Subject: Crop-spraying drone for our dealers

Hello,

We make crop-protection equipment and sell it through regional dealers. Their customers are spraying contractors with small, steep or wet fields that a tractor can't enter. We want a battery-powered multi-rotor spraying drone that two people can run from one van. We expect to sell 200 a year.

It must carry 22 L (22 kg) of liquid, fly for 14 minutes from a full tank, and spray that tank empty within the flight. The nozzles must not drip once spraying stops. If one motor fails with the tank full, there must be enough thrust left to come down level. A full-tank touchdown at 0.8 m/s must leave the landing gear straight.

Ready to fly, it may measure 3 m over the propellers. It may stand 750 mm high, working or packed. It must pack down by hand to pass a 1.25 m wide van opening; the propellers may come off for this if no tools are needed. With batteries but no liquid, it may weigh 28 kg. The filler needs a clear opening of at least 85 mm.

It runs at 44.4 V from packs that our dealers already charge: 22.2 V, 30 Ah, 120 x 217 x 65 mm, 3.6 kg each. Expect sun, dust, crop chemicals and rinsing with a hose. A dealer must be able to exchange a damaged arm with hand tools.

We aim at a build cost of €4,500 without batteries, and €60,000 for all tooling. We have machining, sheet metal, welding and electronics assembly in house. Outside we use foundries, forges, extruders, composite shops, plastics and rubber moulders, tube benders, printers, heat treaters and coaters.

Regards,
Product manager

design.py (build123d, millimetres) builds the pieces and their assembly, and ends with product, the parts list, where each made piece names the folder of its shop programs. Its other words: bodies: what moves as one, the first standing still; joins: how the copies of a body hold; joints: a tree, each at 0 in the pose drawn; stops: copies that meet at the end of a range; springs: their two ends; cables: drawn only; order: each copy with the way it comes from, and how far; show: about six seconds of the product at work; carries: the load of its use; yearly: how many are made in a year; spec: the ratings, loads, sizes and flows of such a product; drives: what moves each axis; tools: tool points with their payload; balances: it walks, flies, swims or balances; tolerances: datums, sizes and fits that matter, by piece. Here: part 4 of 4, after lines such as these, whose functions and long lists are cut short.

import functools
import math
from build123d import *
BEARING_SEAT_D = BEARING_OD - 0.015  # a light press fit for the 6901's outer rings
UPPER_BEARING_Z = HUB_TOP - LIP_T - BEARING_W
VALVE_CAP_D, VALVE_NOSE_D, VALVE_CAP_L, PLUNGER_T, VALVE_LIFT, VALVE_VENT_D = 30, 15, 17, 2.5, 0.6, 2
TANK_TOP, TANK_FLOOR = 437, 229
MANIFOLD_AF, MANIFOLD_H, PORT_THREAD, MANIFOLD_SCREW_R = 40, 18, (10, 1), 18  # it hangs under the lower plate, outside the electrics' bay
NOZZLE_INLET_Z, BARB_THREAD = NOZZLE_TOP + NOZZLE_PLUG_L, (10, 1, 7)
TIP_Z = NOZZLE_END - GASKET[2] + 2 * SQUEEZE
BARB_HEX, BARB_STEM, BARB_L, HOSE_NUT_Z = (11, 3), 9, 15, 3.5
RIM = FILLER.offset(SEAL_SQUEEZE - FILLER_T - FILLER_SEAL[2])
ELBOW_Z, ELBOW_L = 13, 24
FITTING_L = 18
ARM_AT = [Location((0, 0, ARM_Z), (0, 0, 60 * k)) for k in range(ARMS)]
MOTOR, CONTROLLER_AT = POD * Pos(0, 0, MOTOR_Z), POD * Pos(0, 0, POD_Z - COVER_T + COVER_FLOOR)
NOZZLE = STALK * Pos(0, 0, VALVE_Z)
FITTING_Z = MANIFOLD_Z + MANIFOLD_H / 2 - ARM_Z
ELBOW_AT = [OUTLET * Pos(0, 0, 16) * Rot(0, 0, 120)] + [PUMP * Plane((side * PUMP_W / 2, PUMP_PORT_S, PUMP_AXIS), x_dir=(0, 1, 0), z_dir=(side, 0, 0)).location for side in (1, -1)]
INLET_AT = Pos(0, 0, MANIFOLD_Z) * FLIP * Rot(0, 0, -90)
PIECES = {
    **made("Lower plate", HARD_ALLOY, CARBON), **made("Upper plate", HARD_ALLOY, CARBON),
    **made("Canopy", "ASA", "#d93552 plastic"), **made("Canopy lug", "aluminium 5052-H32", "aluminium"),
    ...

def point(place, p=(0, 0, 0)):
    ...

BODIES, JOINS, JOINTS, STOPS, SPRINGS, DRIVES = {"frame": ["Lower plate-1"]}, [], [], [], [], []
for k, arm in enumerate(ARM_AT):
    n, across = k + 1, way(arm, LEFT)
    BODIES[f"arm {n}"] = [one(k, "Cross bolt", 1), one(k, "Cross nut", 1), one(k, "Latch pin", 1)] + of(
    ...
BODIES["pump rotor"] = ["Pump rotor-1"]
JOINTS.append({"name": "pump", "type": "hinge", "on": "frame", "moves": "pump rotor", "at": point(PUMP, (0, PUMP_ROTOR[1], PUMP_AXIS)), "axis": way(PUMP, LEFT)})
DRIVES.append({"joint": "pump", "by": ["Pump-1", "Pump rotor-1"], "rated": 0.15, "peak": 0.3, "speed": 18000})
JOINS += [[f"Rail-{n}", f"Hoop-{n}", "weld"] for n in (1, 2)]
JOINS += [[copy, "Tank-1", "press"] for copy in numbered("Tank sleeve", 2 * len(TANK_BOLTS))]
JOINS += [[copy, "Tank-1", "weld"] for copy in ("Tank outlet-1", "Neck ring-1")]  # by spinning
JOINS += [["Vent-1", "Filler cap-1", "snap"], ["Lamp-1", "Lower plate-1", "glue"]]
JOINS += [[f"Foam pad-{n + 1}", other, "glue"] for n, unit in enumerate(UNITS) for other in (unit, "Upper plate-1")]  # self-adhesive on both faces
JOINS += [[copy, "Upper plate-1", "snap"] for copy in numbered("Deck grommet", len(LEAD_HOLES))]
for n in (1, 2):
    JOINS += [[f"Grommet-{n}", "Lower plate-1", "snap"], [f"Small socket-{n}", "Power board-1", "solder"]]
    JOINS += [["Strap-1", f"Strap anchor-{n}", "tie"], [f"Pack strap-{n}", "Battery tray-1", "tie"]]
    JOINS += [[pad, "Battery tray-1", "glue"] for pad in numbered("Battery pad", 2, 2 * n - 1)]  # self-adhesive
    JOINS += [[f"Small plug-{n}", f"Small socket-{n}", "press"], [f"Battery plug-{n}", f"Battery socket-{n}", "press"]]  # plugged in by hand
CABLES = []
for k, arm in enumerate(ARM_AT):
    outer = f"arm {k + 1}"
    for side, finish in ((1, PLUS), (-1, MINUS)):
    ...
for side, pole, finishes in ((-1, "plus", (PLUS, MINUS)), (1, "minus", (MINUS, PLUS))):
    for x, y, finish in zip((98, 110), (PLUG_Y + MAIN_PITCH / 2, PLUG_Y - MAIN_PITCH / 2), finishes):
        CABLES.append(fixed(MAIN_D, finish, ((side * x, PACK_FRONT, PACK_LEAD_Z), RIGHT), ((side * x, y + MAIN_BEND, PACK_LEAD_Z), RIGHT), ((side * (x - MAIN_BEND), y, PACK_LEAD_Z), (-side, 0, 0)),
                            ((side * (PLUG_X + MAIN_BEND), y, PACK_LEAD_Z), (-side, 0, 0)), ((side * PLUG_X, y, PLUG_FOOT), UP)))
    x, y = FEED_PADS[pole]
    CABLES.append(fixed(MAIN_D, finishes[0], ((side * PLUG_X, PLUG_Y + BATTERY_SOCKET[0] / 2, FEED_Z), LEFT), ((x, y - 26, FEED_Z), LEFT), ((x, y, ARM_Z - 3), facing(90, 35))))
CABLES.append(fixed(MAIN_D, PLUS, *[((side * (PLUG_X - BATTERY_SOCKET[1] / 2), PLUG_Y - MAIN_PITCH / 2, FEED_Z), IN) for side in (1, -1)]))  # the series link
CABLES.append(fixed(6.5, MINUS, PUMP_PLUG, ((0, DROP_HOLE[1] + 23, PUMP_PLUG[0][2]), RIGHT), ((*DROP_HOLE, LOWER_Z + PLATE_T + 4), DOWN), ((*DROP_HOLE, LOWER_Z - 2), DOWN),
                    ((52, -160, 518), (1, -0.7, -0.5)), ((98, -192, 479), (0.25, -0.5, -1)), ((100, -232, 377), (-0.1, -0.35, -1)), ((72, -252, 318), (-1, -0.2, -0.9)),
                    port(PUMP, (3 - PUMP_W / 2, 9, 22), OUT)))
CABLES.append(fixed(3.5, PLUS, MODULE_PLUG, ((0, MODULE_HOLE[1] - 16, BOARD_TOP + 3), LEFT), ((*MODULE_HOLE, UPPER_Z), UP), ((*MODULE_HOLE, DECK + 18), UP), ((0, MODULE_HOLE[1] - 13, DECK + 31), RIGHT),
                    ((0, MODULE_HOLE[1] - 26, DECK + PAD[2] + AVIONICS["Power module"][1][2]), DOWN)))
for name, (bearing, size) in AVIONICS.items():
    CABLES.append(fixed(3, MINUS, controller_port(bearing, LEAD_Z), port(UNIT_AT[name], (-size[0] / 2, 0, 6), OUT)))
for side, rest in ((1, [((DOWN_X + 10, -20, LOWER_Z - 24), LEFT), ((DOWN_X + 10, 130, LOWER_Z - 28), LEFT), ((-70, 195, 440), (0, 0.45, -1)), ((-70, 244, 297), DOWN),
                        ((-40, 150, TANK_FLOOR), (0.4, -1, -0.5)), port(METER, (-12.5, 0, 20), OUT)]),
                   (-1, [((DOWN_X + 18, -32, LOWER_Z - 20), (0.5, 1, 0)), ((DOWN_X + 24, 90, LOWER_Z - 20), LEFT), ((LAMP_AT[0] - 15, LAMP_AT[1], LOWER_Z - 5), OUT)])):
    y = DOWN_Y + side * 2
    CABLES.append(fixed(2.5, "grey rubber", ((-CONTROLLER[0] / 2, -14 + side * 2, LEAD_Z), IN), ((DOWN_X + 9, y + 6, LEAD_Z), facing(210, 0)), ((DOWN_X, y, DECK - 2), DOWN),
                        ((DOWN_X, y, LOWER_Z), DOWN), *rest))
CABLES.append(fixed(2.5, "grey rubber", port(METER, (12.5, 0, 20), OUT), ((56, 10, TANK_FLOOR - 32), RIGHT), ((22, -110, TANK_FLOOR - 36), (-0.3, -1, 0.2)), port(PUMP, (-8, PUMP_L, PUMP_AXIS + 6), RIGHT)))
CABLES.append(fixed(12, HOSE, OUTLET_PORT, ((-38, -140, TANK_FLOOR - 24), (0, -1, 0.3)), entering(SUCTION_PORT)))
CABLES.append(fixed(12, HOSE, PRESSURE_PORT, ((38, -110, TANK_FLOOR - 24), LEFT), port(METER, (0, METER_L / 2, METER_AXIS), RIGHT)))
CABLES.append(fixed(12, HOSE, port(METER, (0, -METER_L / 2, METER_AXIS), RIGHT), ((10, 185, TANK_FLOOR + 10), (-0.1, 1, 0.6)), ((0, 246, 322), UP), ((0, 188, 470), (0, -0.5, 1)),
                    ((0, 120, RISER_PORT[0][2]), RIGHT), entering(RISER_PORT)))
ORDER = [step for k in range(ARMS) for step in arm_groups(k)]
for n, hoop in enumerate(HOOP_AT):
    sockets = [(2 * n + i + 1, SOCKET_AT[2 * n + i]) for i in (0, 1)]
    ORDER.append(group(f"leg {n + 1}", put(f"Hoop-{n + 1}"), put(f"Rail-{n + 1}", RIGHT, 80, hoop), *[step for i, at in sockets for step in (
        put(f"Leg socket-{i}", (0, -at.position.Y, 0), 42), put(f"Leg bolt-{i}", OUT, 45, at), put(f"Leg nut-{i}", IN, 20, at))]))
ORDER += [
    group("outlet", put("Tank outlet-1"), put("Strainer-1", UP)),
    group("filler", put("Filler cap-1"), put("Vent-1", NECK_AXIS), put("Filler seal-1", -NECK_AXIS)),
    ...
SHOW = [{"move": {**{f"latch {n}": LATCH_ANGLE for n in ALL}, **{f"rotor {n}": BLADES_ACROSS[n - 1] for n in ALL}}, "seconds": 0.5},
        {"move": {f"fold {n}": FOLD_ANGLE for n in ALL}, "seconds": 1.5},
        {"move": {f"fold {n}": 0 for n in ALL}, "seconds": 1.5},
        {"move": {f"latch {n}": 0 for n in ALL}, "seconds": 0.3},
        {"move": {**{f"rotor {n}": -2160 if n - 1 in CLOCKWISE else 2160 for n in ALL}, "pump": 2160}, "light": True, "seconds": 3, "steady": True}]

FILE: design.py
PEAK_THRUST, PAYLOAD_KG, AIRCRAFT_GRAMS = 150, 22, 14600
TANK_BAR, PUMP_BAR = 0.025, 3.5  # the tank is vented and bears only its liquid's head
product = {
    "name": "Six-rotor folding crop sprayer",
    "yearly": 200,
    "pieces": PIECES,
    "bodies": BODIES,
    "joins": JOINS,
    "joints": JOINTS,
    "stops": STOPS,
    "springs": SPRINGS,
    "drives": DRIVES,
    "cables": CABLES,
    "order": ORDER,
    "show": SHOW,
    "tolerances": {"Motor base": {"features": [{"at": [0, 0, UPPER_BEARING_Z], "d": BEARING_SEAT_D, "size": "JS6"}]}},
    "balances": True,
    "tools": [{"on": "Tank-1", "at": [0, 0, (TANK_TOP + TANK_FLOOR) / 2], "payload_kg": PAYLOAD_KG}],
    "carries": [{"on": ["Tank-1"], "newtons": round(9.81 * PAYLOAD_KG)}],
    "spec": {
        "size": [1950, None, 700],
        "grams": AIRCRAFT_GRAMS + 2 * PIECES["Battery"]["grams"],
        "volts": 44.4,
        "watts": 5800,  # with a full tank; 2,200 when it is empty
        "run_hours": 0.23,
        "loads": [{"on": "Motor mount-1", "newtons": PEAK_THRUST, "way": [0, 0, 1], "at": point(ARM_AT[0] * MOTOR)},
                  {"in": "Tank-1", "bar": TANK_BAR}, {"in": "Filler cap-1", "bar": TANK_BAR}],
        "flows": [{"of": "water", "bar": TANK_BAR, "in": point(RIM.location, (0, 0, -8)), "out": point(ELBOW_AT[0], (ELBOW_L - 1, 0, ELBOW_Z)), "bore": 2},
                  {"of": "water", "bar": PUMP_BAR, "in": point(INLET_AT, (ELBOW_L - 1, 0, ELBOW_Z)), "bore": 4,
                   "out": point(ARM_AT[0], (MANIFOLD_AF / 2 + FITTING_L - 1, 0, FITTING_Z))},
                  {"of": "water", "bar": PUMP_BAR, "in": point(ARM_AT[0] * NOZZLE, (0, 0, NOZZLE_INLET_Z + BARB_L - 1)), "out": point(ARM_AT[0] * NOZZLE, (0, 0, TIP_Z - 14)),
                   "open": {"valve 1": VALVE_LIFT}, "shut": {"valve 1": 0}}],
    },
}
